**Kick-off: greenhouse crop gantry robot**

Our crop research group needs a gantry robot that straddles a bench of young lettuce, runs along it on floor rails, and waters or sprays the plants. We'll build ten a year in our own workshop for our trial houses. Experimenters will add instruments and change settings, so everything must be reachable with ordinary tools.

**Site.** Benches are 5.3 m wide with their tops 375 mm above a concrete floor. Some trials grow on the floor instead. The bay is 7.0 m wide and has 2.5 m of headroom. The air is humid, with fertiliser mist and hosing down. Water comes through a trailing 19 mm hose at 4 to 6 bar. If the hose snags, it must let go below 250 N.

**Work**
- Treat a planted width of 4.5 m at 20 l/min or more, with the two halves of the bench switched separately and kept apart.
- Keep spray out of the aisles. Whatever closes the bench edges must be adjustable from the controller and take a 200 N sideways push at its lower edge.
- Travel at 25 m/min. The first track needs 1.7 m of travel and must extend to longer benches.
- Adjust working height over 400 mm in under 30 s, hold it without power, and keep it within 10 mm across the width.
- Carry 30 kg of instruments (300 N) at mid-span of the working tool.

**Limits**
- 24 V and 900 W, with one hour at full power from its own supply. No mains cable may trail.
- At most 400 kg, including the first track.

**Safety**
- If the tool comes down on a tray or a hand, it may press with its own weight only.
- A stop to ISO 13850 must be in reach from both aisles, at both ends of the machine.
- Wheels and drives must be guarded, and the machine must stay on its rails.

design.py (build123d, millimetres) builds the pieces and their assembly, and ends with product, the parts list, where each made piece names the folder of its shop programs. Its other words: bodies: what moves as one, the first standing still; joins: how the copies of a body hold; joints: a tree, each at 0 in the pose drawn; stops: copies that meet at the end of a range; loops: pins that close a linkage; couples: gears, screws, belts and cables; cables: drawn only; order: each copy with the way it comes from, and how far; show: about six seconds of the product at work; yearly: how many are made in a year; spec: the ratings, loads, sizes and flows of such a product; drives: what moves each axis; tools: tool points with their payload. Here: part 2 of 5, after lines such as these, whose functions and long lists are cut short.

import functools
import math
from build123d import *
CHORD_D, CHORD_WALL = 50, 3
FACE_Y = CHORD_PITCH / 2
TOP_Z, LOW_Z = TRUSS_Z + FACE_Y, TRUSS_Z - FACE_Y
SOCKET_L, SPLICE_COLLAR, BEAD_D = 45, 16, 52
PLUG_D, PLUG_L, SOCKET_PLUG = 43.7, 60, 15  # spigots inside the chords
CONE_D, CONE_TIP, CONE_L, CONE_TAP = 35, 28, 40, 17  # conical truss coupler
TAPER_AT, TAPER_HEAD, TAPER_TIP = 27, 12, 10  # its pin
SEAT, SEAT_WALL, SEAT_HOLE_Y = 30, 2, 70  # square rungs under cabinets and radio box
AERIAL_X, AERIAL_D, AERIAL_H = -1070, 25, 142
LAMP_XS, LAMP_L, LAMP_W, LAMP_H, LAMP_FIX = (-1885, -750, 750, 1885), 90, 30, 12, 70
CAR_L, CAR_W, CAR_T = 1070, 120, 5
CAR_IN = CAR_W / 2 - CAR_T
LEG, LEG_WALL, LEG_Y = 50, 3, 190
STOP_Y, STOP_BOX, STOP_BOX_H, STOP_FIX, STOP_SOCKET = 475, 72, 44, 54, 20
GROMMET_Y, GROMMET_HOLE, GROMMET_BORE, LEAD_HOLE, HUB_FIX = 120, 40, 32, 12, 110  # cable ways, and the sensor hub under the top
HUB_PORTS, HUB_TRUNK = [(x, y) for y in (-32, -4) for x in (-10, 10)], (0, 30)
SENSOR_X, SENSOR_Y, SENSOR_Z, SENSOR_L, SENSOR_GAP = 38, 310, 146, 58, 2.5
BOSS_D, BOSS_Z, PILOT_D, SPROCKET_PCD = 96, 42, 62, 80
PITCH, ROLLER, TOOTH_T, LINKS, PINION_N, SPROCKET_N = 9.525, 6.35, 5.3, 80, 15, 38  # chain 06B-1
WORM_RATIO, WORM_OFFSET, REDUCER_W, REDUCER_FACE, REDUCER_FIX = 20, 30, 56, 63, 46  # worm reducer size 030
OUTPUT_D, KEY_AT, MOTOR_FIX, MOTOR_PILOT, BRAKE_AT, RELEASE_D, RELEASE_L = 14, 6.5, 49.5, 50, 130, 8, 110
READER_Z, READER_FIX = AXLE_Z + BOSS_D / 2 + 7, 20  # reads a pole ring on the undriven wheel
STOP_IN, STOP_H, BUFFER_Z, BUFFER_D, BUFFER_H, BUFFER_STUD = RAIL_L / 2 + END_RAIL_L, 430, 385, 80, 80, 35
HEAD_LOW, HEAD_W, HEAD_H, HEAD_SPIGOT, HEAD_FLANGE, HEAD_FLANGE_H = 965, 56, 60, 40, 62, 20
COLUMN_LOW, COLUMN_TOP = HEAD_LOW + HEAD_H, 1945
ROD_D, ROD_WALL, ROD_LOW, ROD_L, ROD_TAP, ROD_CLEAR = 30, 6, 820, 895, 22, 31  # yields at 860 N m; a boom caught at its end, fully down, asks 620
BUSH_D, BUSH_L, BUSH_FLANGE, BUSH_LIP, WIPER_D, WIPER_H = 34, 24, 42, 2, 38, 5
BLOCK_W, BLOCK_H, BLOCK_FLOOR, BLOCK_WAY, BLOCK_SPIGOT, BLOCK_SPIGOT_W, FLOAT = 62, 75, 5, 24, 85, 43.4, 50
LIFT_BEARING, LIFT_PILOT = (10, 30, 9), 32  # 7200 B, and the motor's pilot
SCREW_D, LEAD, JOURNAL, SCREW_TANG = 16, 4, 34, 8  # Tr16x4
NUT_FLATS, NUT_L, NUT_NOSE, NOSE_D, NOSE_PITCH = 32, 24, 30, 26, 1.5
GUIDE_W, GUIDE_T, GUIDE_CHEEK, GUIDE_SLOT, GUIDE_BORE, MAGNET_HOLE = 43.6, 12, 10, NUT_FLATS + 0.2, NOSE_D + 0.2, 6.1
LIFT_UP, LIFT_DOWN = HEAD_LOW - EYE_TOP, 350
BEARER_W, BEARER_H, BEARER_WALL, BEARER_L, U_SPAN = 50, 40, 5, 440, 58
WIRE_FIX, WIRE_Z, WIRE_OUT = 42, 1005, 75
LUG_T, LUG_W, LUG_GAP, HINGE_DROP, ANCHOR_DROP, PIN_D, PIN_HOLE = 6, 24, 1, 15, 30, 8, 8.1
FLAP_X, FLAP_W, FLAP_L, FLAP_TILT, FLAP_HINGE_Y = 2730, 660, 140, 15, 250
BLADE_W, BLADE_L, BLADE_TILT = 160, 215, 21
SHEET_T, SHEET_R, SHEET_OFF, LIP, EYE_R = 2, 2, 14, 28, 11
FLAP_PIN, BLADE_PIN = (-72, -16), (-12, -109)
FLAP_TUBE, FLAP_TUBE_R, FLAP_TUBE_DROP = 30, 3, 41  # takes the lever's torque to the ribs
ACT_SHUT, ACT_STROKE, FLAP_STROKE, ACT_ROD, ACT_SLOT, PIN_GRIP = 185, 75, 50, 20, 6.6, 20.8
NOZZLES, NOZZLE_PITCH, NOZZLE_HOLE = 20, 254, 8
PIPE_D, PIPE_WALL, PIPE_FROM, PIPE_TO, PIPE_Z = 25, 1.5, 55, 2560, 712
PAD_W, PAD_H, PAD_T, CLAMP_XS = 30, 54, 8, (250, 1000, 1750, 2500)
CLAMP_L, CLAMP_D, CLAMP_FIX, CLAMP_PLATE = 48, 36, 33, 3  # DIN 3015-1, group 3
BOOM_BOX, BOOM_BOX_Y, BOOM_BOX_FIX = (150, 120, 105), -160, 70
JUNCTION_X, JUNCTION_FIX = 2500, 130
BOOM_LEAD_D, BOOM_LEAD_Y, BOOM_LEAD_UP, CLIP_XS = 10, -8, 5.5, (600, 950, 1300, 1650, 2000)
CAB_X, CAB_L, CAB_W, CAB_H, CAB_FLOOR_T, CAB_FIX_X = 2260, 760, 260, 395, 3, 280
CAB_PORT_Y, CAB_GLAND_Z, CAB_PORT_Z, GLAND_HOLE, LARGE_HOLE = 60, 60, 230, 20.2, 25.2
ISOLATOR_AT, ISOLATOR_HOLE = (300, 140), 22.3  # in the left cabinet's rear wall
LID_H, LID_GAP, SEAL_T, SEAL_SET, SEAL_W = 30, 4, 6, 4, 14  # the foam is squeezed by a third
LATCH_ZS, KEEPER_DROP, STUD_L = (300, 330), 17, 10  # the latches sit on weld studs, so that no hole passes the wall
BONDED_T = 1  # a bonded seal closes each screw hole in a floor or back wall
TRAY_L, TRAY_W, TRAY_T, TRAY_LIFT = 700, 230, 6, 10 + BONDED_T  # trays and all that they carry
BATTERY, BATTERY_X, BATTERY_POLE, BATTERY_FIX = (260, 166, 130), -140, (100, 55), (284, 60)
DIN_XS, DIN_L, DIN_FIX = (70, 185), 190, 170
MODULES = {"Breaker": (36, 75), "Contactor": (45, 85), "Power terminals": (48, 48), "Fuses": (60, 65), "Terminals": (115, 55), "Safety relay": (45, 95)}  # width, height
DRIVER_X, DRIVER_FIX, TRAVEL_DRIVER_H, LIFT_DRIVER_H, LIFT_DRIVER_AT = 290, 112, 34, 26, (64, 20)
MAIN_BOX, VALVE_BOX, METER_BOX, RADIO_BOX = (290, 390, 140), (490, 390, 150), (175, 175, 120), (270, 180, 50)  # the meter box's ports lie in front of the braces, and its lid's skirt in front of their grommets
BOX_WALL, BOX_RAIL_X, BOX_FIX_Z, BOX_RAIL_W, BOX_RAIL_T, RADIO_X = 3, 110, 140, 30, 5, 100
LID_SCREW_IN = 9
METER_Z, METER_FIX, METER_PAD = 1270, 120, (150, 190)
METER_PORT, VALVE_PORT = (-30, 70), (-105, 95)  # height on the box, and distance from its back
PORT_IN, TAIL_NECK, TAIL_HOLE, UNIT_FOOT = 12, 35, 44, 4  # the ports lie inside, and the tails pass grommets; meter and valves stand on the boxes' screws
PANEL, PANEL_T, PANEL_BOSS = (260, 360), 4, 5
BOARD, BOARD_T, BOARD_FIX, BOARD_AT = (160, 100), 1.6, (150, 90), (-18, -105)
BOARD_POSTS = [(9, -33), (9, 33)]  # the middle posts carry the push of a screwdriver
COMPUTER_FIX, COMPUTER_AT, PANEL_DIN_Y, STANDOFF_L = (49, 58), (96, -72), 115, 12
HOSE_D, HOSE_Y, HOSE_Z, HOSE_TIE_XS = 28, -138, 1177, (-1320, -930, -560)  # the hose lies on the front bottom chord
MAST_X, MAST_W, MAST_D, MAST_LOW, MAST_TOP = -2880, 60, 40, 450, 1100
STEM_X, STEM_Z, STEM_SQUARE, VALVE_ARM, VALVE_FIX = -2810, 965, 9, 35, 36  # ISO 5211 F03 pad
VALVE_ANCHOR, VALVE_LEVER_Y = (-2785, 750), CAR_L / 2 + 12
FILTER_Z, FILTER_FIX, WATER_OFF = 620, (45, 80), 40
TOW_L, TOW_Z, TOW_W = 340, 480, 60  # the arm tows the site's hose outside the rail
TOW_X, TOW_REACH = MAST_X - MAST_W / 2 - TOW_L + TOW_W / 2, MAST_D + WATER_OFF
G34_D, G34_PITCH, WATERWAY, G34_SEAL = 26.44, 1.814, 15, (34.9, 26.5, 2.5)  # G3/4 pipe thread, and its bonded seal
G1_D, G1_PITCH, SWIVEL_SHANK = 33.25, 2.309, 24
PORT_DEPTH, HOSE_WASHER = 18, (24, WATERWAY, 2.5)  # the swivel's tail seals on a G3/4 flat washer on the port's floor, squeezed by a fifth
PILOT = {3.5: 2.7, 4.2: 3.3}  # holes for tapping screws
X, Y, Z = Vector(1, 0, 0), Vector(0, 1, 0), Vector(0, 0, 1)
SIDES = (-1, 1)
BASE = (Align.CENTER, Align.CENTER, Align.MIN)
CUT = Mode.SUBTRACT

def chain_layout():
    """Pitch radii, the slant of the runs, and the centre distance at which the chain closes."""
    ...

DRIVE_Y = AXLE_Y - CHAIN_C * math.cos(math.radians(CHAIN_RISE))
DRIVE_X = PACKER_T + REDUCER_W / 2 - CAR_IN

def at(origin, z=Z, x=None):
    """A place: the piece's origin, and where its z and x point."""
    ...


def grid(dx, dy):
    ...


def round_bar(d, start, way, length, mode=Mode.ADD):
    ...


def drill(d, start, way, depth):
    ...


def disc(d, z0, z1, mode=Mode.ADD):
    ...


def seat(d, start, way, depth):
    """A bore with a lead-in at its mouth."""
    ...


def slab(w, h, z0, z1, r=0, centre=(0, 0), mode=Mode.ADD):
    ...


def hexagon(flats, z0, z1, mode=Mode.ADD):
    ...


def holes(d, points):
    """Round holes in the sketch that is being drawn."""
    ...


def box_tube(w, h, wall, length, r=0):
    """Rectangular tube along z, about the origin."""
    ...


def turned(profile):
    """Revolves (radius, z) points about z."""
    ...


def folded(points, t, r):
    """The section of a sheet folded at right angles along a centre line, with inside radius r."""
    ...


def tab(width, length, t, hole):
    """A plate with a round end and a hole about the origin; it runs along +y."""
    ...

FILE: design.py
def make_flap_rib():
    back, tip = SHEET_OFF - FLAP_TUBE, 6 - FLAP_L
    with BuildPart() as part:
        with BuildSketch():
            Circle(EYE_R)
            Polygon((-EYE_R, 0), (back, FLAP_TUBE / 2 - FLAP_TUBE_DROP), (back, -FLAP_TUBE / 2 - FLAP_TUBE_DROP), (6, tip), (SHEET_OFF, tip), (SHEET_OFF, -6), (EYE_R, 0), align=None)
            holes(PIN_HOLE, [(0, 0)])
        extrude(amount=LUG_T)
    return part.part


def make_flap_lever():
    (px, py), back, flat = FLAP_PIN, SHEET_OFF - FLAP_TUBE, FLAP_TUBE / 2 - FLAP_TUBE_R
    with BuildPart() as part:
        with BuildSketch():
            with Locations(FLAP_PIN):
                Circle(EYE_R)
            Polygon((px, py + EYE_R), (px, py - EYE_R), (back, -flat - FLAP_TUBE_DROP), (back, flat - FLAP_TUBE_DROP), align=None)
            holes(PIN_HOLE, [FLAP_PIN])
        extrude(amount=LUG_T)
    return part.part


def make_blade_rib():
    with BuildPart() as part:
        with BuildSketch():
            Circle(EYE_R)
            Polygon((-EYE_R, 0), (6, 6 - BLADE_L), (SHEET_OFF, 6 - BLADE_L), (SHEET_OFF, -6), (EYE_R, 0), align=None)
            holes(PIN_HOLE, [(0, 0)])
        extrude(amount=LUG_T)
    return part.part


def make_blade_lever():
    """Takes the actuator's pin, between the ribs."""
    px, py = BLADE_PIN
    with BuildPart() as part:
        with BuildSketch():
            with Locations(BLADE_PIN):
                Circle(EYE_R)
            Polygon((px, py + EYE_R), (px, py - EYE_R), (SHEET_OFF, py - 4 * EYE_R), (SHEET_OFF, py + 4 * EYE_R), align=None)
            holes(PIN_HOLE, [BLADE_PIN])
        extrude(amount=LUG_T)
    return part.part


# ---------------------------------------------------------------- made pieces: cabinets and control
def make_cabinet_floor():
    with BuildPart() as part:
        with BuildSketch():
            RectangleRounded(CAB_L, CAB_W, 2)
            holes(6.6, grid(2 * CAB_FIX_X, 2 * SEAT_HOLE_Y))
        extrude(amount=CAB_FLOOR_T)
    return part.part


def cabinet_wall(switch):
    """One long side and one end; two of them close the cabinet."""
    x, y = (CAB_L - SHEET_T) / 2, (CAB_W - SHEET_T) / 2
    with BuildPart() as part:
        extrude(folded([(SHEET_T - CAB_L / 2, -y), (x, -y), (x, CAB_W / 2)], SHEET_T, SHEET_R), amount=CAB_H, dir=Z)
        with BuildSketch(Plane.YZ.offset(CAB_L / 2)):
            with Locations(*[(s * CAB_PORT_Y, z) for s in SIDES for z in (CAB_GLAND_Z, CAB_PORT_Z)]):
                Circle(GLAND_HOLE / 2)
            with Locations((0, CAB_GLAND_Z)):
                Circle(LARGE_HOLE / 2)
        extrude(amount=-SHEET_T, mode=CUT)
        if switch:  # IEC 60947-5-1 hole, with its keyway
            with BuildSketch(Plane.XZ.offset(CAB_W / 2)):
                with Locations(ISOLATOR_AT):
                    Circle(ISOLATOR_HOLE / 2)
                    Rectangle(3.2, 13, align=(Align.CENTER, Align.MIN))
            extrude(amount=-SHEET_T, mode=CUT)
    return part.part


def make_cabinet_wall():
    return cabinet_wall(False)


def make_switch_wall():
    return cabinet_wall(True)


def make_cabinet_lid():
    """Its underside lies on z = 0 and four flanges hang down."""
    length, width = CAB_L + 2 * LID_GAP, CAB_W + 2 * LID_GAP
    with BuildPart() as part:
        for plane, span, run in ((Plane.XZ, length, width), (Plane.YZ, width, length)):
            edge = (span + SHEET_T) / 2
            section = folded([(-edge, SHEET_T - LID_H), (-edge, SHEET_T / 2), (edge, SHEET_T / 2), (edge, SHEET_T - LID_H)], SHEET_T, SHEET_R)
            extrude(plane * section, amount=run / 2 - SHEET_R, both=True)
    return part.part


def make_lid_seal():
    """The walls' edges press into it."""
    with BuildPart() as part:
        with BuildSketch():
            RectangleRounded(CAB_L + LID_GAP, CAB_W + LID_GAP, 2)
            RectangleRounded(CAB_L + LID_GAP - 2 * SEAL_W, CAB_W + LID_GAP - 2 * SEAL_W, 4, mode=CUT)
        extrude(amount=SEAL_T)
    return part.part


def make_tray():
    with BuildPart() as part:
        with BuildSketch():
            RectangleRounded(TRAY_L, TRAY_W, 6)
            holes(6.6, grid(2 * CAB_FIX_X, 2 * SEAT_HOLE_Y))
            holes(6, [(BATTERY_X + x, y) for x, y in grid(*BATTERY_FIX)])
            holes(4, [(x, s * DIN_FIX / 2) for x in DIN_XS for s in SIDES] + [(DRIVER_X, s * DRIVER_FIX / 2) for s in SIDES])
        extrude(amount=TRAY_T)
    return part.part


def make_meter_pad():
    with BuildPart() as part:
        with BuildSketch():
            RectangleRounded(*METER_PAD, 8)
            holes(4, grid(METER_FIX, METER_FIX))
        extrude(amount=LUG_T)
    return part.part


BOARD_HOLES = grid(*BOARD_FIX) + BOARD_POSTS
STANDOFFS = [(cx + x, cy + y) for (cx, cy), spots in ((BOARD_AT, BOARD_HOLES), (COMPUTER_AT, grid(*COMPUTER_FIX))) for x, y in spots]
LIFT_DRIVER_HOLES = [(s * LIFT_DRIVER_AT[0] + k * DRIVER_FIX / 2, LIFT_DRIVER_AT[1]) for s in SIDES for k in SIDES]


def make_panel():
    with BuildPart() as part:
        with BuildSketch():
            RectangleRounded(*PANEL, 6)
            holes(5.5, grid(2 * BOX_RAIL_X, 2 * BOX_FIX_Z))
            holes(4.2, STANDOFFS)
            holes(4, [(s * DIN_FIX / 2, PANEL_DIN_Y) for s in SIDES] + LIFT_DRIVER_HOLES)
        extrude(amount=PANEL_T)
    return part.part


def make_io_board():
    """Lacquered once it is soldered, with its terminals masked."""
    with BuildPart() as part:
        with BuildSketch():
            Rectangle(*BOARD)
            holes(3.2, BOARD_HOLES)
        extrude(amount=BOARD_T)
    return part.part


# ---------------------------------------------------------------- made pieces: mast
def make_mast():
    with BuildPart() as part:
        box_tube(MAST_W, MAST_D, LEG_WALL, MAST_TOP - MAST_LOW)
        for z in FILTER_FIX:
            drill(PILOT[4.2], (0, MAST_D / 2, FILTER_Z + z - (MAST_TOP + MAST_LOW) / 2), -Y, LEG_WALL)
    return part.part


def make_tow_arm():
    with BuildPart() as part:
        box_tube(MAST_W, MAST_D, LEG_WALL, TOW_L)
    return part.part


def make_tow_plate():
    """Under the arm's end."""
    return tab(TOW_W, TOW_REACH, LUG_T, 34)


def make_valve_plate():
    """The origin is the valve's stem."""
    reach = STEM_X - MAST_X - MAST_W / 2
    with BuildPart() as part:
        with BuildSketch():
            Circle(30)
            Rectangle(reach, 60, align=(Align.MAX, Align.CENTER))
            holes(14, [(0, 0)])
            with PolarLocations(VALVE_FIX / 2, 4, 45):
                Circle(2.75, mode=CUT)
        extrude(amount=LUG_T)
    return part.part


def make_mast_lug():
    """The origin is the actuator's pin; it deepens downward to the mast."""
    reach = VALVE_ANCHOR[0] - MAST_X - MAST_W / 2
    with BuildPart() as part:
        with BuildSketch():
            Circle(EYE_R)
            Polygon((-EYE_R, 0), (EYE_R, 0), (EYE_R, reach), (-3 * EYE_R, reach), align=None)
            holes(PIN_HOLE, [(0, 0)])
        extrude(amount=LUG_T)
    return part.part


def make_valve_lever():
    with BuildPart() as part:
        with BuildSketch():
            with Locations((VALVE_ARM / 2, 0)):
                SlotCenterToCenter(VALVE_ARM, 2 * EYE_R)
            Rectangle(STEM_SQUARE + 0.2, STEM_SQUARE + 0.2, mode=CUT)
            holes(PIN_HOLE, [(VALVE_ARM, 0)])
        extrude(amount=LUG_T)
    return part.part


# ---------------------------------------------------------------- standard parts
CAP_HEAD = {3: (5.5, 2.5), 4: (7, 3), 5: (8.5, 4), 6: (10, 5), 8: (13, 6)}  # head, key
BUTTON_HEAD = {4: (7.6, 2.2, 2.5), 5: (9.5, 2.75, 3), 6: (10.5, 3.3, 4)}  # head, height, key
HEXAGON = {4: (7, 2.8, 3.2, 5), 6: (10, 4, 5.2, 7), 8: (13, 5.3, 6.8, 9.2), 10: (16, 6.4, 8.4, 11.4), 12: (18, 7.5, 10.8, 14.4)}  # flats, head, nut, nut with its insert
PAN_HEAD = {3.5: (6.6, 2.9), 4.2: (8, 3.5)}


@functools.cache
def standard(name):
    """A screw, nut, stud or dowel by its designation."""
    kind, size = name.split()
    d, length = (*map(float, size.lstrip("M").split("x")), 0)[:2]
    with BuildPart() as part:
        if kind == "ISO4762":
            disc(CAP_HEAD[d][0], 0, d)
            hexagon(CAP_HEAD[d][1], 0.45 * d, d, CUT)
        elif kind == "ISO7380":
            head, height, key = BUTTON_HEAD[d]
            turned([(0, 0), (head / 2, 0), (0.45 * head, 0.4 * height), (0.25 * head, height), (0, height)])
            hexagon(key, 0.4 * height, height, CUT)
        elif kind == "ISO10642":
            turned([(0, 0), (0, -0.62 * d), (d / 2, -0.62 * d), (1.12 * d, 0)])
        elif kind == "ISO4017":
            hexagon(HEXAGON[d][0], 0, HEXAGON[d][1])
        elif kind == "TAPPING":
            head, height = PAN_HEAD[d]
            turned([(0, -length), (0.1 * d, -length), (d / 2, 0.8 * d - length), (d / 2, 0), (head / 2, 0), (head / 2, 0.55 * height), (0.33 * head, height), (0, height)])
        elif kind == "ISO10511":
            hexagon(HEXAGON[d][0], 0, HEXAGON[d][2])
            disc(0.92 * HEXAGON[d][0], 0, HEXAGON[d][3])
            disc(d, 0, HEXAGON[d][3], CUT)
        elif kind == "ISO4035":
            hexagon(HEXAGON[d][0], 0, d / 2)
            disc(d, 0, d, CUT)
        elif kind in ("STUD", "ISO2338"):
            disc(d, 0, length)
            chamfer(part.edges().group_by(Axis.Z)[-1], d / 10)
        if kind in ("ISO4762", "ISO7380", "ISO10642", "ISO4017", "ISO4026"):
            disc(d, -length, 0)
        if kind == "ISO10642":
            hexagon(CAP_HEAD[d][1] - 1, -0.4 * d, 0, CUT)
    return part.part


def ring(d, bore, height):
    with BuildPart() as part:
        disc(d, 0, height)
        disc(bore, 0, height, CUT)
    return part.part


def split_ring(d, bore, t, gap):
    with BuildPart() as part:
        disc(d, 0, t)
        disc(bore, 0, t, CUT)
        slab(d / 2, gap, 0, t, centre=(d / 4, 0), mode=CUT)
    return part.part


def taper_hole():
    """Across a chord's socket and its coupler, from +x."""
    with Locations(at((-CHORD_D / 2, 0, TAPER_AT), X)):
        Cone(TAPER_TIP / 2, TAPER_HEAD / 2, CHORD_D, align=BASE, mode=CUT)


def make_chord_socket():
    """With the bead that welds it to its chord."""
    r, plug = CHORD_D / 2, PLUG_D / 2
    with BuildPart() as part:
        turned([(CONE_D / 2, 0), (r - 1, 0), (r, 1), (r, SOCKET_L - 7), (BEAD_D / 2, SOCKET_L - 6), (BEAD_D / 2, SOCKET_L - 1), (r, SOCKET_L), (plug, SOCKET_L),
                (plug, SOCKET_L + SOCKET_PLUG - 1), (plug - 1, SOCKET_L + SOCKET_PLUG), (CONE_TIP / 2, SOCKET_L + SOCKET_PLUG), (CONE_TIP / 2, CONE_L)])
        taper_hole()
    return part.part


def make_half_coupler():
    with BuildPart() as part:
        Cone(CONE_D / 2, CONE_TIP / 2, CONE_L, align=BASE)
        disc(12, 0, CONE_TAP, CUT)
        taper_hole()
    return part.part


def make_taper_pin():
    """The origin is where it enters the socket; its nut draws it in."""
    def radius(z):
        return TAPER_HEAD / 2 + z * (TAPER_HEAD - TAPER_TIP) / 2 / CHORD_D
    with BuildPart() as part:
        turned([(0, 3), (radius(2) - 1, 3), (radius(2), 2), (radius(3 - CHORD_D), 3 - CHORD_D), (4, 3 - CHORD_D), (4, -CHORD_D - 12), (0, -CHORD_D - 12)])
    return part.part


def pad(w, h, height, r):
    with BuildPart() as part:
        slab(w, h, 0, height, r)
        fillet(part.edges().group_by(Axis.Z)[-1], r - 1)
    return part.part


def make_aerial():
    with BuildPart() as part:
        disc(AERIAL_D, 0, AERIAL_H)
        fillet(part.edges().group_by(Axis.Z)[-1], 2)
        disc(5, -BOX_RAIL_T, 0)
    return part.part


def bearing_ring(size, outer):
    bore, d, width = size
    race = round(bore + 0.32 * (d - bore), 1)
    inside, outside = (race / 2 + 0.1, d / 2) if outer else (bore / 2, race / 2)
    with BuildPart() as part:
        turned([(inside, 0), (outside, 0), (outside, width), (inside, width)])
        chamfer(part.edges().filter_by(GeomType.CIRCLE).group_by(SortBy.RADIUS)[-1 if outer else 0], 0.6)
    return part.part


def make_magnet():
    with BuildPart() as part:
        disc(6, 0, 3)
    return part.part


def make_clevis_pin():
    with BuildPart() as part:
        disc(12, 0, 2.5)
        disc(PIN_D, -24, 0)
        disc(PIN_D, -PIN_GRIP - 0.75, -PIN_GRIP, CUT)
        disc(6, -PIN_GRIP - 0.75, -PIN_GRIP)
    return part.part


def make_u_bolt():
    """Round a chord that runs along x; its legs point along z."""
    with BuildPart() as part:
        with BuildSketch():
            with Locations((0, U_SPAN / 2)):
                Circle(4)
        revolve(axis=Axis((0, 0, 0), -X), revolution_arc=180)
        for s in SIDES:
            round_bar(8, (0, s * U_SPAN / 2, 0), Z, 80)
    return part.part


def make_buffer():
    with BuildPart() as part:
        disc(BUFFER_D, 0, BUFFER_H)
        fillet(part.edges().group_by(Axis.Z)[-1], 8)
        disc(12, -BUFFER_STUD, 0)
    return part.part


def make_post_plug():
    with BuildPart() as part:
        slab(LEG, LEG, 0, 3, 1)
        slab(LEG - 2 * LEG_WALL + 0.06, LEG - 2 * LEG_WALL + 0.06, -14, 0, 2)
        slab(LEG - 10, LEG - 10, -14, 0, 2, mode=CUT)
    return part.part


def grommet(hole, bore, wall):
    r = hole / 2
    with BuildPart() as part:
        turned([(bore / 2, 3), (r + 3, 3), (r + 3, 0), (r, 0), (r, -wall), (r + 1.2, -wall), (r - 1, -wall - 3), (bore / 2, -wall - 3)])
    return part.part


def make_hose_tie():
    """Round the chord, which is the z axis, and the hose."""
    hose, big, small = Vector(HOSE_Y + FACE_Y, HOSE_Z - LOW_Z), CHORD_D / 2, HOSE_D / 2 + 0.2
    sides = [hose.normalized().rotate(Axis.Z, s * math.degrees(math.acos((big - small) / hose.length))) for s in SIDES]
    with BuildPart() as part:
        for band, mode in ((1.5, Mode.ADD), (0, CUT)):
            with BuildSketch() as outline:
                Circle(big + band)
                with Locations(hose):
                    Circle(small + band)
                Polygon(sides[0] * (big + band), hose + sides[0] * (small + band), hose + sides[1] * (small + band), sides[1] * (big + band), align=None)
            extrude(outline.sketch, amount=2.5, both=True, mode=mode)
    return part.part


def make_lead_clip():
    """A saddle over a lead that runs along x."""
    with BuildPart() as part:
        slab(16, 22, 0, 2, 2)
        round_bar(BOOM_LEAD_D + 3.5, (-5, 0, BOOM_LEAD_UP + 1.25), X, 10)
        slab(10, BOOM_LEAD_D + 3, 0, BOOM_LEAD_UP)
        drill(BOOM_LEAD_D + 0.4, (-8, 0, BOOM_LEAD_UP), X, 16)
    return part.part


def gland(d, bore):
    with BuildPart() as part:
        disc(d, -10, 0)
        hexagon(d + 4, 0, 5)
        disc(d, 5, 10)
        hexagon(d + 3, 10, 20)
        turned([(0, 20), (d / 2 + 1.3, 20), (d / 2 + 0.5, 24), (d / 2 - 2, 27), (0, 27)])
        disc(bore, -10, 27, CUT)
    return part.part


def make_breather():
    with BuildPart() as part:
        disc(20, -10, 0)
        hexagon(24, 0, 5)
        disc(22, 5, 10)
        chamfer(part.edges().group_by(Axis.Z)[-1], 2)
    return part.part


def cable_plug(d):
    """A panel socket with its straight plug."""
    with BuildPart() as part:
        disc(d, -12, 0)
        hexagon(d + 6, 0, 4)
        turned([(0, 4), (d / 2 + 3, 4), (d / 2 + 3, 22), (d / 2 + 1, 24), (d / 2 + 1, 42), (d / 2 - 2, 50), (0, 50)])
    return part.part


def make_charge_socket():
    """With its cap on."""
    with BuildPart() as part:
        disc(20, -16, 0)
        hexagon(26, 0, 4)
        disc(24, 4, 24)
        chamfer(part.edges().group_by(Axis.Z)[-1], 2)
    return part.part


def make_angle_plug():
    """A panel socket with a right-angle plug; the cable leaves along x."""
    with BuildPart() as part:
        disc(20, -12, 0)
        slab(28, 28, 0, 27, 4)
        round_bar(20, (0, 0, 16), X, 36)
    return part.part


def locknut(d, flats, height=6):
    with BuildPart() as part:
        hexagon(flats, 0, height)
        disc(d, 0, height, CUT)
    return part.part


# ---------------------------------------------------------------- bought units: travel drive
def sprocket_teeth(count):
    """Outline of an 06B sprocket, with a gap on +x."""
    pitch_r, root = PITCH / 2 / math.sin(math.pi / count), 0.505 * ROLLER
    with BuildSketch(mode=Mode.PRIVATE) as gap:
        with BuildLine():
            lower, upper = (pitch_r - root * math.cos(1.1), -root * math.sin(1.1)), (pitch_r - root * math.cos(1.1), root * math.sin(1.1))
            ThreePointArc(lower, (pitch_r - root, 0), upper)
            Polyline(upper, (pitch_r + 2.5, 4.5), (pitch_r + 2.5, -4.5), lower)
        make_face()
    with BuildSketch(mode=Mode.PRIVATE) as outline:
        Circle(pitch_r + 1.8)
        with PolarLocations(0, count):
            add(gap.sketch, mode=CUT)
    return outline.sketch


def make_sprocket():
    with BuildPart() as part:
        extrude(sprocket_teeth(SPROCKET_N), amount=TOOTH_T)
        disc(PILOT_D + 0.1, 0, TOOTH_T, CUT)
        disc(PILOT_D + 1, 0, 0.5, CUT)
        with Locations((0, 0, TOOTH_T)), PolarLocations(SPROCKET_PCD / 2, 4):
            Hole(3.3)
    return part.part


def make_pole_ring():
    with BuildPart() as part:
        disc(BOSS_D, 0, TOOTH_T)
        seat(PILOT_D + 0.1, (0, 0, 0), Z, TOOTH_T)
        with Locations((0, 0, TOOTH_T)), PolarLocations(SPROCKET_PCD / 2, 4):
            Hole(3.3)
    return part.part


def make_ring_reader():
    """Its back lies on z = 0, and it looks along -y."""
    with BuildPart() as part:
        slab(READER_FIX + 12, 12, 0, CAR_IN - BOSS_Z + 2, 2)
        for s in SIDES:
            drill(4, (s * READER_FIX / 2, 0, 0), Z, 9)
    return part.part


def make_pinion():
    """Its outer face lies on z = 0."""
    with BuildPart() as part:
        extrude(sprocket_teeth(PINION_N), amount=-TOOTH_T)
        disc(34, -25, -TOOTH_T)
        disc(OUTPUT_D, -25, 0, CUT)
        slab(5.6, 5, -25, 0, centre=(KEY_AT, 0), mode=CUT)  # keyway DIN 6885
        drill(5, (0, 0, -16), X, 17)
    return part.part


def make_key():
    with BuildPart() as part:
        with Locations((KEY_AT, 0, -13)):
            Box(5, 5, 20)
    return part.part


def chain_pins():
    """The pins, clockwise from the top of the pinion, and the angles at which pinion and sprocket meet them."""
    r1, r2, a, centres = chain_layout()
    run, wrap, slant = centres * math.cos(a) / PITCH, SPROCKET_N * (0.5 - a / math.pi), math.degrees(a)
    pins = []
    for s in range(LINKS):
        if s < run:
            pins.append(Vector(r1 * math.sin(a), r1 * math.cos(a)) + Vector(math.cos(a), -math.sin(a)) * s * PITCH)
        elif s < run + wrap:
            pins.append(Vector(centres, 0) + Vector(0, r2).rotate(Axis.Z, -slant - (s - run) * 360 / SPROCKET_N))
        elif s < 2 * run + wrap:
            pins.append(Vector(centres + r2 * math.sin(a), -r2 * math.cos(a)) - Vector(math.cos(a), math.sin(a)) * (s - run - wrap) * PITCH)
        else:
            pins.append(Vector(0, -r1).rotate(Axis.Z, slant - (s - 2 * run - wrap) * 360 / PINION_N))
    return pins, 90 - slant, 90 - slant - (math.ceil(run) - run) * 360 / SPROCKET_N


def make_chain():
    pins = chain_pins()[0]
    links = [Location((p + q) / 2, math.degrees(math.atan2(q.Y - p.Y, q.X - p.X))) for p, q in zip(pins, pins[1:] + pins[:1])]
    with BuildPart() as part:
        for first, z in ((0, 3.56), (1, 4.84)):
            with BuildSketch(Plane.XY.offset(z), Plane.XY.offset(-z)):
                with Locations(*links[first::2]):
                    SlotCenterToCenter(PITCH, 8.2 - first / 5)
            extrude(amount=0.7, both=True)
        with Locations(*pins):
            Cylinder(ROLLER / 2, 6.4)
    return part.part


def make_reducer_case():
    """The output turns about z, and stands out on either side; the worm lies along x, above it."""
    with BuildPart() as part:
        slab(80, 97, -REDUCER_W / 2, REDUCER_W / 2, 10, (0, 8.5))
        round_bar(48, (-REDUCER_FACE, WORM_OFFSET, 0), X, 30)
        with Locations((4 - REDUCER_FACE, WORM_OFFSET, 0)):
            Box(8, 60, 60)
        disc(48, -12, 12, CUT)
        disc(25.1, -REDUCER_W / 2, REDUCER_W / 2, CUT)
        drill(17.5, (-REDUCER_FACE, WORM_OFFSET, 0), X, 90)
        drill(MOTOR_PILOT + 0.1, (-REDUCER_FACE, WORM_OFFSET, 0), X, 3)
        for a, b in grid(REDUCER_FIX, REDUCER_FIX):
            for s in SIDES:
                drill(6, (a, b, s * REDUCER_W / 2), -s * Z, 12)
        for a, b in grid(MOTOR_FIX, MOTOR_FIX):
            drill(5, (-REDUCER_FACE, WORM_OFFSET + a, b), X, 8)
    return part.part


def make_reducer_output():
    nose = BOSS_Z + TOOTH_T - DRIVE_X
    with BuildPart() as part:
        disc(42, -11.9, 11.9)
        disc(25, -27, nose - 25)
        disc(OUTPUT_D, 0, nose)
        with Locations((KEY_AT, 0, nose - 13)):
            Box(5, 5, 20, mode=CUT)
    return part.part


def flat_shaft(d, z0, z1, mode=Mode.ADD):
    """A shaft with a flat 1 deep on +x."""
    with BuildSketch(Plane.XY.offset(z0)) as section:
        Circle(d / 2)
        with Locations((d - 1, 0)):
            Rectangle(d, d, mode=CUT)
    extrude(section.sketch, amount=z1 - z0, mode=mode)


def make_reducer_worm():
    """In the motor's frame."""
    with BuildPart() as part:
        disc(17.4, 4, 89.9)
        flat_shaft(11.04, 4, 27, CUT)
    return part.part


def motor_flange(width, z0):
    slab(width, width, z0, z0 + 8, 4)
    for a, b in grid(MOTOR_FIX, MOTOR_FIX):
        drill(5.5, (a, b, z0), Z, 8)


def make_travel_stator():
    with BuildPart() as part:
        motor_flange(60, -8)
        disc(MOTOR_PILOT, 0, 2.5)
        disc(58, -115, -8)
        round_bar(24, (0, 0, GROMMET_Y - DRIVE_Y + REDUCER_FACE), Y, 48)  # power socket
        disc(31, -96, -22, CUT)
        disc(11.1, -115, 3, CUT)
    return part.part


def make_travel_rotor():
    with BuildPart() as part:
        disc(30, -95.9, -22.1)
        disc(11, -160, 4)
        flat_shaft(11, 4, 25)
        disc(38, -121, -115.2)  # brake disc
    return part.part


def make_travel_brake():
    """With the brake's lever latched open, the robot can be pushed: the worm's lead of 10 degrees doesn't lock."""
    with BuildPart() as part:
        disc(56, -144, -115)
        round_bar(RELEASE_D, (0, 0, -BRAKE_AT), -X, RELEASE_L)
        disc(40, -121.2, -115, CUT)
        disc(12, -144, -115, CUT)
    return part.part


def make_travel_encoder():
    with BuildPart() as part:
        disc(50, -169, -144)
        round_bar(12, (0, 0, -156), Y, 40)  # M12 socket
        disc(11.2, -162, -144, CUT)
    return part.part


def make_rail_sensor():
    with BuildPart() as part:
        disc(12, 0, SENSOR_L - 13)
        disc(10, SENSOR_L - 13, SENSOR_L)
    return part.part


def make_sensor_hub():
    with BuildPart() as part:
        slab(40, HUB_FIX + 20, 0, 20, 5)
        for x, y in HUB_PORTS:
            round_bar(13, (x, y, 20), Z, 8)
        round_bar(20, (*HUB_TRUNK, 20), Z, 8)
        for s in SIDES:
            drill(4.5, (0, s * HUB_FIX / 2, 0), Z, 20)
    return part.part


# ---------------------------------------------------------------- bought units: lamps and stop buttons
def lead_bush():
    """Lines the hole in the carriage's plate."""
    disc(LEAD_HOLE - 0.2, -CAR_T - 2, 0)
    disc(7, -CAR_T - 2, 3, CUT)


def lamp_body(length, width, fix, hole, bush=False):
    with BuildPart() as part:
        slab(length, width, 0, LAMP_H, min(width / 2 - 1, 14))
        chamfer(part.edges().group_by(Axis.Z)[-1], 2)
        for s in SIDES:
            drill(hole, (s * fix / 2, 0, 0), Z, LAMP_H)
        if bush:
            lead_bush()
    return part.part


def lamp_lens(length, width, columns, rows):
    with BuildPart() as part:
        slab(length, width, LAMP_H, LAMP_H + 1, 3)
        with BuildSketch(Plane.XY.offset(LAMP_H + 1)):
            with GridLocations(length / columns, width / rows, columns, rows):
                RectangleRounded(length / columns - 3, width / rows - 3, 2)
        extrude(amount=2)
    return part.part

def make_stop_box():
    with BuildPart() as part:
        slab(STOP_BOX, STOP_BOX, 0, STOP_BOX_H, 4)
        chamfer(part.edges().group_by(Axis.Z)[-1], 1.5)
        slab(46, 46, 3, STOP_BOX_H - 3, 4, mode=CUT)
        slab(30, 30, 20, STOP_BOX_H - 3)  # contact block
        round_bar(15, (0, STOP_BOX / 2, STOP_SOCKET), Y, 22)  # socket, with its plug
        drill(24, (0, -STOP_BOX / 2, STOP_SOCKET), Y, 1)  # knock-out
        round_bar(20, (0, -STOP_BOX / 2, STOP_SOCKET), Y, 1)
        for s in SIDES:
            drill(4.5, (s * STOP_FIX / 2, s * STOP_FIX / 2, 0), Z, STOP_BOX_H)
            drill(8, (s * STOP_FIX / 2, s * STOP_FIX / 2, STOP_BOX_H - 4), Z, 4)
    return part.part


def make_stop_collar():
    with BuildPart() as part:
        disc(30, STOP_BOX_H, STOP_BOX_H + 11)
    return part.part


def make_stop_head():
    with BuildPart() as part:
        turned([(r, STOP_BOX_H + z) for r, z in [(0, 11), (15, 11), (16, 24), (20, 26), (20, 39), (18, 42), (0, 43)]])
    return part.part


# ---------------------------------------------------------------- bought units: lift
SHOULDER_Z, GUIDE_Z = COLUMN_TOP + BLOCK_FLOOR, ROD_LOW + ROD_L
SCREW_L = SHOULDER_Z - (GUIDE_Z + GUIDE_T - NUT_NOSE - LIFT_DOWN - FLOAT)


def make_lead_screw():
    """Its shoulder lies on z = 0."""
    with BuildPart() as part:
        disc(SCREW_D, -SCREW_L, 0)
        disc(LIFT_BEARING[0], 0, JOURNAL)
        flat_shaft(SCREW_TANG, JOURNAL, JOURNAL + 15)
    return part.part


def make_lead_nut():
    with BuildPart() as part:
        hexagon(NUT_FLATS, 0, NUT_L)
        disc(NOSE_D, -NUT_NOSE, 0)
        disc(SCREW_D, -NUT_NOSE, NUT_L, CUT)
    return part.part


def make_coupling():
    with BuildPart() as part:
        disc(24, JOURNAL, JOURNAL + 31.8)
        flat_shaft(SCREW_TANG + 0.04, JOURNAL, JOURNAL + 15.5, CUT)
        flat_shaft(10.04, JOURNAL + 15.5, JOURNAL + 31.8, CUT)
    return part.part


def make_lift_motor():
    with BuildPart() as part:
        motor_flange(BLOCK_W, 0)
        disc(LIFT_PILOT - 0.05, -3, 0)
        disc(56, 8, 70)
        disc(52, 70, 185)
        fillet(part.edges().group_by(Axis.Z)[-1], 4)
        round_bar(16, (0, 0, 168), -X, 44)  # socket
        disc(10.1, -3, 20, CUT)
        disc(44, 20, 40, CUT)
    return part.part


def make_lift_shaft():
    with BuildPart() as part:
        flat_shaft(10, -20, -4.2)
        disc(10, -4.2, 20.1)
        disc(42, 20.1, 39.9)  # planet carrier
    return part.part


def make_rod_bush():
    with BuildPart() as part:
        disc(BUSH_D, -BUSH_L, 0)
        disc(BUSH_FLANGE, 0, BUSH_LIP)
        disc(ROD_D + 0.08, -BUSH_L, BUSH_LIP, CUT)
    return part.part


def make_reed_switch():
    with BuildPart() as part:
        slab(12, 30, 0, 8, 2)
    return part.part


def make_lift_box():
    """Its back lies on z = 0. Each end has a large gland in the middle, and two small ones."""
    with BuildPart() as part:
        slab(46, 54, 0, 34, 5)
        for s in SIDES:
            round_bar(16, (0, s * 27, 24), s * Y, 12)
            for k in SIDES:
                round_bar(8, (k * 15, s * 27, 8), s * Y, 6)
    return part.part


def make_wire_drum():
    """Its flange lies on z = 0; the wire leaves along -y."""
    with BuildPart() as part:
        slab(HEAD_W - 2, 30, 0, 6, 3)
        slab(32, 58, 6, 58, 8)
        round_bar(10, (0, 0, WIRE_OUT - HEAD_W / 2), -Y, 42)
        disc(20, 50, 58, CUT)
        for s in SIDES:
            drill(4.5, (s * WIRE_FIX / 2, 0, 0), Z, 6)
    return part.part


def make_wire_encoder():
    with BuildPart() as part:
        disc(20, 50, 58)
        disc(26, 58, 68)
        disc(34, 68, 106)
        round_bar(12, (0, 0, 90), X, 30)
    return part.part


# ---------------------------------------------------------------- bought units: small actuators
def actuator_case(stroke):
    """The rear pin lies along y at the origin; the rod points along z and the motor lies at -x."""
    with BuildPart() as part:
        slab(77, 42, 26, 74, 7, (-19.5, 0))
        slab(34, 34, 74, ACT_SHUT - 20, 10)
        round_bar(36, (-38, 0, 74), Z, 64)
        round_bar(10, (-46, 0, 16), Z, 10)
        slab(ACT_ROD, ACT_ROD, 0, 26)
        round_bar(ACT_ROD, (0, -ACT_ROD / 2, 0), Y, ACT_ROD)
        slab(2 * ACT_ROD, ACT_SLOT, -ACT_ROD, 24, mode=CUT)
        drill(PIN_HOLE, (0, -ACT_ROD, 0), Y, 2 * ACT_ROD)
        disc(26, 40, 50 + stroke, CUT)
        disc(ACT_ROD + 0.2, 40, ACT_SHUT, CUT)
    return part.part


def make_actuator_rod():
    with BuildPart() as part:
        disc(25.6, 40, 50)
        disc(ACT_ROD, 50, ACT_SHUT + ACT_ROD / 2)
        slab(2 * ACT_ROD, ACT_SLOT, ACT_SHUT - 27, ACT_SHUT + ACT_ROD, mode=CUT)
        drill(PIN_HOLE, (0, -ACT_ROD, ACT_SHUT), Y, 2 * ACT_ROD)
    return part.part


def make_junction():
    with BuildPart() as part:
        slab(110, 30, 0, 28, 8)
        slab(JUNCTION_FIX + 16, 20, 0, 4, 6)
        for s in SIDES:
            round_bar(18, (0, BOOM_LEAD_Y, 17), s * X, 58)
            drill(4.5, (s * JUNCTION_FIX / 2, 0, 0), Z, 4)
    return part.part


# ---------------------------------------------------------------- bought units: water
def port(start, way):
    """A G3/4 socket."""
    drill(G34_D, start, way, PORT_DEPTH)


def hose_tail(neck):
    """With the hose's ferrule. It seals on its shoulder or on its flat end; the long one has a neck that passes a box's grommet."""
    with BuildPart() as part:
        disc(G34_D, -16, 0)
        if neck:
            disc(TAIL_NECK, 0, neck)
        hexagon(36, neck, neck + 10)
        disc(32, neck + 10, neck + 44)
        disc(WATERWAY, -16, neck + 44, CUT)
    return part.part


def make_swivel_body():
    """Its hexagon bears on z = 0, and its G1 shank stands up through the tow plate."""
    with BuildPart() as part:
        disc(G1_D, 0, SWIVEL_SHANK)
        hexagon(46, -12, 0)
        disc(40, -32, -12)
        disc(26.1, -32, -14, CUT)
        disc(30.1, -20.1, -14, CUT)
        disc(WATERWAY, -14, SWIVEL_SHANK, CUT)
        port((0, 0, SWIVEL_SHANK), -Z)
    return part.part


def make_swivel_outlet():
    """Trails along y, with the breakaway coupling and the tail for the site's hose."""
    with BuildPart() as part:
        disc(30, -20, -14.1)
        disc(26, -33, -20)
        disc(40, -78, -33)
        round_bar(30, (0, 0, -56), Y, 34)
        round_bar(42, (0, 34, -56), Y, 70)
        round_bar(32, (0, 104, -56), Y, 36)
        disc(WATERWAY, -64, -14, CUT)
        drill(WATERWAY - 1, (0, 0, -56), Y, 140)
    return part.part


def make_nozzle():
    """Clamps on 25 mm tube along x, and sprays along -z."""
    with BuildPart() as part:
        round_bar(38, (-12, 0, 0), X, 24)
        disc(18, -64, 0)
        turned([(0, -94), (5, -94), (7, -87), (12, -85), (14, -76), (13, -66), (9, -62), (0, -62)])  # bayonet cap and tip
        round_bar(14, (0, 0, -46), -X, 20)
        round_bar(24, (-18, 0, -46), -X, 18)  # anti-drip valve
        drill(PIPE_D, (-12, 0, 0), X, 24)
        disc(NOZZLE_HOLE, -86, 0, CUT)
        disc(2, -94, 0, CUT)
    return part.part


def make_pipe_clamp():
    """Two halves and a cover plate, drawn as one."""
    with BuildPart() as part:
        slab(PAD_W, CLAMP_L, 0, CLAMP_D + CLAMP_PLATE, 3)
        drill(PIPE_D, (-PAD_W / 2, 0, CLAMP_D / 2), X, PAD_W)
        for s in SIDES:
            drill(6.6, (0, s * CLAMP_FIX / 2, 0), Z, CLAMP_D + CLAMP_PLATE)
    return part.part


def make_flush_cap():
    with BuildPart() as part:
        hexagon(32, -20, 0)
        disc(30, 0, 14)
        disc(PIPE_D, -20, 0, CUT)
    return part.part


def make_elbow():
    """Takes the manifold's end at z = 0; its hose tail points along y."""
    with BuildPart() as part:
        hexagon(34, 0, 22)
        slab(32, 32, -36, 0, 6)
        round_bar(30, (0, 0, -20), Y, 72)
        disc(PIPE_D, 0, 22, CUT)
        disc(WATERWAY + 2, -29, 0, CUT)
        drill(WATERWAY, (0, 0, -20), Y, 72)
    return part.part


def make_filter():
    """Its bracket lies on z = 0."""
    with BuildPart() as part:
        slab(30, 120, 0, 3, 4, (0, 35))
        slab(80, 50, 3, 75, 6)
        round_bar(56, (0, -25, WATER_OFF), -Y, 120)  # bowl
        disc(36, 75, 125)  # regulator
        round_bar(12, (32, 0, WATER_OFF), Y, 50)
        round_bar(50, (38, 62, WATER_OFF - 12), Z, 26)  # gauge
        drill(WATERWAY, (-40, 0, WATER_OFF), X, 80)
        drill(48, (0, -28, WATER_OFF), -Y, 112)
        drill(WATERWAY - 2, (0, 0, WATER_OFF), -Y, 30)
        for s in SIDES:
            port((s * 40, 0, WATER_OFF), -s * X)
        for y in FILTER_FIX:
            drill(4.5, (0, y, 0), Z, 3)
    return part.part


def make_valve_body():
    """Its pad lies on z = 0; water runs along x."""
    with BuildPart() as part:
        disc(46, -8, 0)
        disc(26, -WATER_OFF, 0)
        round_bar(44, (-40, 0, -WATER_OFF), X, 80)
        with Locations((0, 0, -WATER_OFF)):
            Sphere(15.1, mode=CUT)
        disc(12.1, -WATER_OFF, 0, CUT)
        drill(WATERWAY, (-40, 0, -WATER_OFF), X, 80)
        for s in SIDES:
            port((s * 40, 0, -WATER_OFF), -s * X)
        with PolarLocations(VALVE_FIX / 2, 4):
            Hole(2.5, 8)
    return part.part


STEM_SEAT = CAR_L / 2 + MAST_D - VALVE_LEVER_Y - LUG_T / 2


def make_valve_ball():
    with BuildPart() as part:
        with Locations((0, 0, -WATER_OFF)):
            Sphere(15)
        disc(12, -WATER_OFF, STEM_SEAT)
        slab(STEM_SQUARE, STEM_SQUARE, STEM_SEAT, STEM_SEAT + LUG_T - 0.3)
        disc(8, STEM_SEAT, STEM_SEAT + 18)
        drill(WATERWAY, (-20, 0, -WATER_OFF), X, 40)
    return part.part


METER_HALF, VALVES_HALF, VALVES_STEM = METER_BOX[0] / 2 - PORT_IN, VALVE_BOX[0] / 2 - PORT_IN, VALVE_PORT[1] - PORT_IN


def make_flow_meter():
    y, z = -METER_PORT[0], BOX_WALL + BONDED_T - METER_PORT[1]
    with BuildPart() as part:
        round_bar(40, (-METER_HALF, 0, 0), X, 2 * METER_HALF)
        round_bar(44, (0, 0, -4), Y, 85)
        slab(METER_FIX + 18, METER_FIX + 18, z, z + UNIT_FOOT, 8, (0, y))
        slab(70, 24, z, -10, 4)
        drill(WATERWAY, (-METER_HALF, 0, 0), X, 2 * METER_HALF)
        for s in SIDES:
            port((s * METER_HALF, 0, 0), -s * X)
        for a, b in grid(METER_FIX, METER_FIX):
            drill(4.5, (a, y + b, z), Z, UNIT_FOOT)
    return part.part


def make_section_valves():
    """A tee with a solenoid valve in each arm, on two feet."""
    y, z = -VALVE_PORT[0], BOX_WALL + BONDED_T - VALVE_PORT[1]
    with BuildPart() as part:
        round_bar(40, (-VALVES_HALF, 0, 0), X, 2 * VALVES_HALF)
        disc(40, -VALVES_STEM, 0)
        slab(2 * 160, 16, -10, 10, centre=(0, 70))  # wiring rail between the coils
        for s in SIDES:
            round_bar(64, (s * 160, -24, 0), Y, 60)
            round_bar(34, (s * 160, 36, 0), Y, 48)
            slab(30, 2 * BOX_FIX_Z + 24, z, z + UNIT_FOOT, 5, (s * BOX_RAIL_X, y))
            slab(24, 30, z, -10, 4, (s * BOX_RAIL_X, 0))
            port((s * VALVES_HALF, 0, 0), -s * X)
        drill(WATERWAY + 2, (-VALVES_HALF, 0, 0), X, 2 * VALVES_HALF)
        disc(WATERWAY, -VALVES_STEM, 0, CUT)
        port((0, 0, -VALVES_STEM), Z)
        for a, b in grid(2 * BOX_RAIL_X, 2 * BOX_FIX_Z):
            drill(5.5, (a, y + b, z), Z, UNIT_FOOT)
    return part.part


# ---------------------------------------------------------------- bought units: boxes, with their backs on z = 0
MAIN_GLANDS = {"power": (-118, 55), "lift": (-118, 91), "water": (-155, 50), "signal": (80, 45), "height": (150, 45), "radio": (115, 45), "receiver": (112, 85)}
MAIN_PORTS = [((s * MAIN_BOX[0] / 2, *spot), s * X) for s in SIDES for name, spot in MAIN_GLANDS.items() if s > 0 or name not in ("radio", "receiver")]
MAIN_PLUGS = [((x, -MAIN_BOX[1] / 2, z), -Y) for x, z in ((-20, 50), (25, 85))]
VALVE_PORTS = [((0, 40, 0), -Z)]
METER_PORTS = [((METER_BOX[0] / 2, 35, 70), X)]
RADIO_PORTS = [((x, 0, 0), -Z) for x in (0, -45)]
DRAINS = {name: [((x, -size[1] / 2, z), -Y)] for name, size, x, z in (("Main", MAIN_BOX, 90, 45), ("Valve", VALVE_BOX, 0, 40), ("Meter", METER_BOX, 0, 30))}
BOOM_PORTS = [((s * BOOM_BOX[0] / 2, y, z), s * X) for s, y, z in ((-1, -28, 66), (-1, 28, 66), (-1, 28, 26), (1, -28, 60), (1, 28, 60))]
METER_TAILS = [((s * METER_BOX[0] / 2, *METER_PORT), s * X) for s in SIDES]
VALVE_TAILS = [((s * VALVE_BOX[0] / 2, *VALVE_PORT), s * X) for s in SIDES] + [((0, VALVE_PORT[0], 0), -Z)]
LIDS = {"Main": 22, "Valve": 22, "Meter": 14, "Radio": 35, "Boom": 14}
RECEIVER_AT, RECEIVER_FIX, RECEIVER_SOCKET = (MAIN_BOX[0] / 2, -14, 60), 120, (-25, 56)


def shell(size, lid, fixings, fix_d, ports, tails=()):
    w, h, depth = size
    slab(w, h, 0, depth - lid, 8)
    slab(w - 2 * BOX_WALL, h - 2 * BOX_WALL, BOX_WALL, depth, 5, mode=CUT)
    for x, y in fixings:
        drill(fix_d, (x, y, 0), Z, BOX_WALL)
    for d, openings in ((GLAND_HOLE, ports), (TAIL_HOLE, tails)):
        for point, way in openings:
            drill(d, point, -way, BOX_WALL)


def lid_screws(size):
    return grid(size[0] - 2 * LID_SCREW_IN, size[1] - 2 * LID_SCREW_IN)


def screwed_shell(size, lid, *openings):
    shell(size, lid, *openings)
    for x, y in lid_screws(size):
        round_bar(14, (x, y, BOX_WALL), Z, size[2] - lid - BOX_WALL)
        drill(4, (x, y, size[2] - lid), -Z, 10)


def make_valve_box():
    with BuildPart() as part:
        screwed_shell(VALVE_BOX, LIDS["Valve"], grid(2 * BOX_RAIL_X, 2 * BOX_FIX_Z), 5.5, VALVE_PORTS + DRAINS["Valve"], VALVE_TAILS)
    return part.part


def make_meter_box():
    with BuildPart() as part:
        for s in SIDES:  # hanging tabs
            slab(26, 30, 0, BOX_WALL, 12, (0, s * (METER_BOX[1] / 2 + 2)))
            drill(7, (0, s * (METER_BOX[1] / 2 + 8), 0), Z, BOX_WALL)
        screwed_shell(METER_BOX, LIDS["Meter"], grid(METER_FIX, METER_FIX), 4.5, METER_PORTS + DRAINS["Meter"], METER_TAILS)
    return part.part


def make_radio_box():
    with BuildPart() as part:
        screwed_shell(RADIO_BOX, LIDS["Radio"], grid(2 * RADIO_X, 2 * SEAT_HOLE_Y), 6.6, RADIO_PORTS)
    return part.part


def make_boom_box():
    with BuildPart() as part:
        for x, y in grid(BOOM_BOX[0] / 2, BOOM_BOX[1]):  # ribs
            slab(4, 4, 0, BOOM_BOX[2] - LIDS["Boom"] - 6, 1, (x, y))
        screwed_shell(BOOM_BOX, LIDS["Boom"], [(0, s * BOOM_BOX_FIX / 2) for s in SIDES], 4.5, BOOM_PORTS)
    return part.part


def box_lid(size, lid, screwed=True):
    """Its skirt laps over the base's rim."""
    w, h, depth = size
    with BuildPart() as part:
        slab(w + 4, h + 4, depth - lid - 4, depth, 10)
        fillet(part.edges().group_by(Axis.Z)[-1], 4)
        slab(w, h, depth - lid - 4, depth - lid, 8, mode=CUT)
        slab(w - 2 * BOX_WALL, h - 2 * BOX_WALL, depth - lid, depth - BOX_WALL, 5, mode=CUT)
        for x, y in lid_screws(size) * screwed:
            round_bar(14, (x, y, depth - lid), Z, lid - BOX_WALL)
            drill(4.5, (x, y, depth), -Z, lid)
            drill(8, (x, y, depth), -Z, lid - 4)
    return part.part


def make_main_box():
    w, h, depth = MAIN_BOX
    with BuildPart() as part:
        shell(MAIN_BOX, LIDS["Main"], [], 0, MAIN_PORTS + MAIN_PLUGS + DRAINS["Main"])
        for x, y in grid(2 * BOX_RAIL_X, 2 * BOX_FIX_Z):
            round_bar(16, (x, y, BOX_WALL), Z, PANEL_BOSS)
            drill(5.5, (x, y, 0), Z, BOX_WALL + PANEL_BOSS)
        for x, y in grid(w + 10, h - 80):  # hinges and catches
            slab(10, 44, depth - 62, depth - 27, 2, (x, y))
        slab(105, 30, 0, 4, 6, (0, -h / 2 - 7))
        for s in SIDES:
            drill(4.5, Vector(RECEIVER_AT) + Y * s * RECEIVER_FIX / 2, -X, BOX_WALL)
    return part.part


def make_receiver():
    with BuildPart() as part:
        slab(76, 152, 0, 48, 6)
        fillet(part.edges().group_by(Axis.Z)[-1], 4)
        round_bar(12, (*RECEIVER_SOCKET, 48), Z, 8)
        for s in SIDES:
            drill(4, (0, s * RECEIVER_FIX / 2, 0), Z, 10)
    return part.part


def make_radio():
    with BuildPart() as part:
        slab(150, 44, BOX_WALL, 30, 3, (0, -44))
        for x in (-50, -15, 20, 55):
            round_bar(12, (x, -44, 30), Z, 12)
    return part.part


LID_TOP, LID_SIDE = CAB_H + SEAL_SET + SHEET_T, LID_GAP + SHEET_T


def make_weld_stud():
    with BuildPart() as part:
        disc(5.5, 0, 1)
        disc(4, 0, STUD_L)
    return part.part


def make_latch():
    """On a cabinet's end wall, with y up from the wall's foot; its loop draws the keeper down."""
    pivot = LATCH_ZS[1] + 15
    with BuildPart() as part:
        slab(26, 62, 0, 3, 4, (0, sum(LATCH_ZS) / 2 + 4))
        slab(40, 14, 3, 18, 4, (0, pivot))
        slab(26, LID_TOP - pivot, LID_SIDE + 4, LID_SIDE + 8, 3, (0, (LID_TOP + pivot) / 2))
        slab(18, LID_TOP - pivot - 11, LID_SIDE + 4, LID_SIDE + 8, centre=(0, (LID_TOP + pivot + 3) / 2), mode=CUT)
        for y in LATCH_ZS:
            drill(4.5, (0, y, 0), Z, 3)
            drill(6.5, (0, y, 0), Z, 1.5)  # opened for the stud's flange
    return part.part


def make_latch_keeper():
    """Wraps the lid's edge."""
    with BuildPart() as part:
        slab(26, 28, LID_SIDE, LID_SIDE + 4, centre=(0, LID_TOP - 10))
        slab(26, 4, -14, LID_SIDE, centre=(0, LID_TOP + 2))
        slab(16, 5, LID_SIDE + 4, LID_SIDE + 12, centre=(0, LID_TOP - 6.5))
        drill(4.5, (0, LID_TOP - KEEPER_DROP, LID_SIDE), Z, 4)
        drill(6.5, (0, LID_TOP - KEEPER_DROP, LID_SIDE), Z, 1.5)  # opened for the stud's flange
    return part.part


# ---------------------------------------------------------------- bought units: electrics
def make_battery():
    with BuildPart() as part:
        slab(*BATTERY[:2], 0, BATTERY[2], 8)
        slab(BATTERY_FIX[0] + 20, BATTERY_FIX[1] + 30, 0, 4, 5)
        for x, y in grid(*BATTERY_FIX):
            drill(6.6, (x, y, 0), Z, 4)
        for s in SIDES:
            round_bar(18, (BATTERY_POLE[0], s * BATTERY_POLE[1], BATTERY[2]), Z, 12)
    return part.part


def make_din_rail():
    """EN 60715, 35 x 7.5."""
    with BuildPart() as part:
        slab(DIN_L, 27, 0, 7.5)
        slab(DIN_L, 35, 6.5, 7.5)
        slab(DIN_L, 25, 1, 7.5, mode=CUT)
        for s in SIDES:
            drill(4.5, (s * DIN_FIX / 2, 0, 0), Z, 1)
    return part.part


def din_module(name):
    width, height = MODULES[name]
    with BuildPart() as part:
        slab(width, 80, 3.5, height - 20, 1)
        slab(width, 45, height - 20, height, 1)
        slab(width, 27.2, 3.5, 6.5, mode=CUT)
        slab(width, 35, 6.5, 7.5, mode=CUT)
    return part.part


def make_isolator():
    """Behind a wall whose outside is z = 0; its neck and key stand through it."""
    with BuildPart() as part:
        slab(64, 64, -SHEET_T - 50, -SHEET_T, 6)
        disc(22, -SHEET_T, 12)
        slab(3, 4, -SHEET_T, -0.2, centre=(0, 10.8))
        for s in SIDES:
            round_bar(14, (s * 17, 0, -SHEET_T - 50), -Z, 12)  # terminals
    return part.part


def make_isolator_handle():
    with BuildPart() as part:
        slab(64, 64, 0, 5, 6)
        disc(52, 5, 20)
        slab(14, 52, 20, 38, 5)
        drill(8, (-7, 14, 29), X, 14)  # for a padlock
        disc(22, 0, 14, CUT)
    return part.part


def driver(height):
    with BuildPart() as part:
        slab(DRIVER_FIX + 12, 76, 0, 4, 3)
        slab(DRIVER_FIX - 14, 72, 4, height, 2)
        slab(80, 10, height, height + 10, centre=(0, 24))  # plugs
        for s in SIDES:
            drill(4.5, (s * DRIVER_FIX / 2, 0, 0), Z, 4)
    return part.part


def make_computer():
    with BuildPart() as part:
        slab(56, 85, 0, BOARD_T, 3, (0, 10))
        slab(34, 36, BOARD_T, 12, 2)  # heat sink
        slab(50, 18, BOARD_T, 16, centre=(0, 44))  # sockets
        for x, y in grid(*COMPUTER_FIX):
            drill(3.2, (x, y, 0), Z, BOARD_T)
    return part.part


def make_terminal_strip():
    with BuildPart() as part:
        slab(20, BOOM_BOX_FIX + 14, 0, 4, 3)
        slab(20, BOOM_BOX_FIX - 10, 4, 18)
        for s in SIDES:
            drill(4.5, (0, s * BOOM_BOX_FIX / 2, 0), Z, 4)
    return part.part


# ---------------------------------------------------------------- places: each piece's copies, the left ones first
AT = {}
HALF_TURN, OVER = Rot(0, 0, 180), Rot(180, 0, 0)


def place(name, frames, *local):
    """Adds a copy at each local place in each frame."""
    AT.setdefault(name, []).extend(frame * spot for frame in frames for spot in local or [Location()])


def both(spot):
    """A place on the right, and the same turned round to the left."""
    return [HALF_TURN * spot, spot]


def on(points, z):
    return [Pos(x, y, z) for x, y in points]


def across(x, y, z):
    """A plate that stands across the bench: x to the right, y up, its thickness toward the front."""
    return at((x, y, z), -Y, X)


def bolted(name, frames, spots, grip):
    """Bolts with their heads on the spots, and nuts beyond the grip."""
    place(f"{name} bolt", frames, *spots)
    place(f"{name} nut", frames, *[spot * at((0, 0, -grip), -Z) for spot in spots])
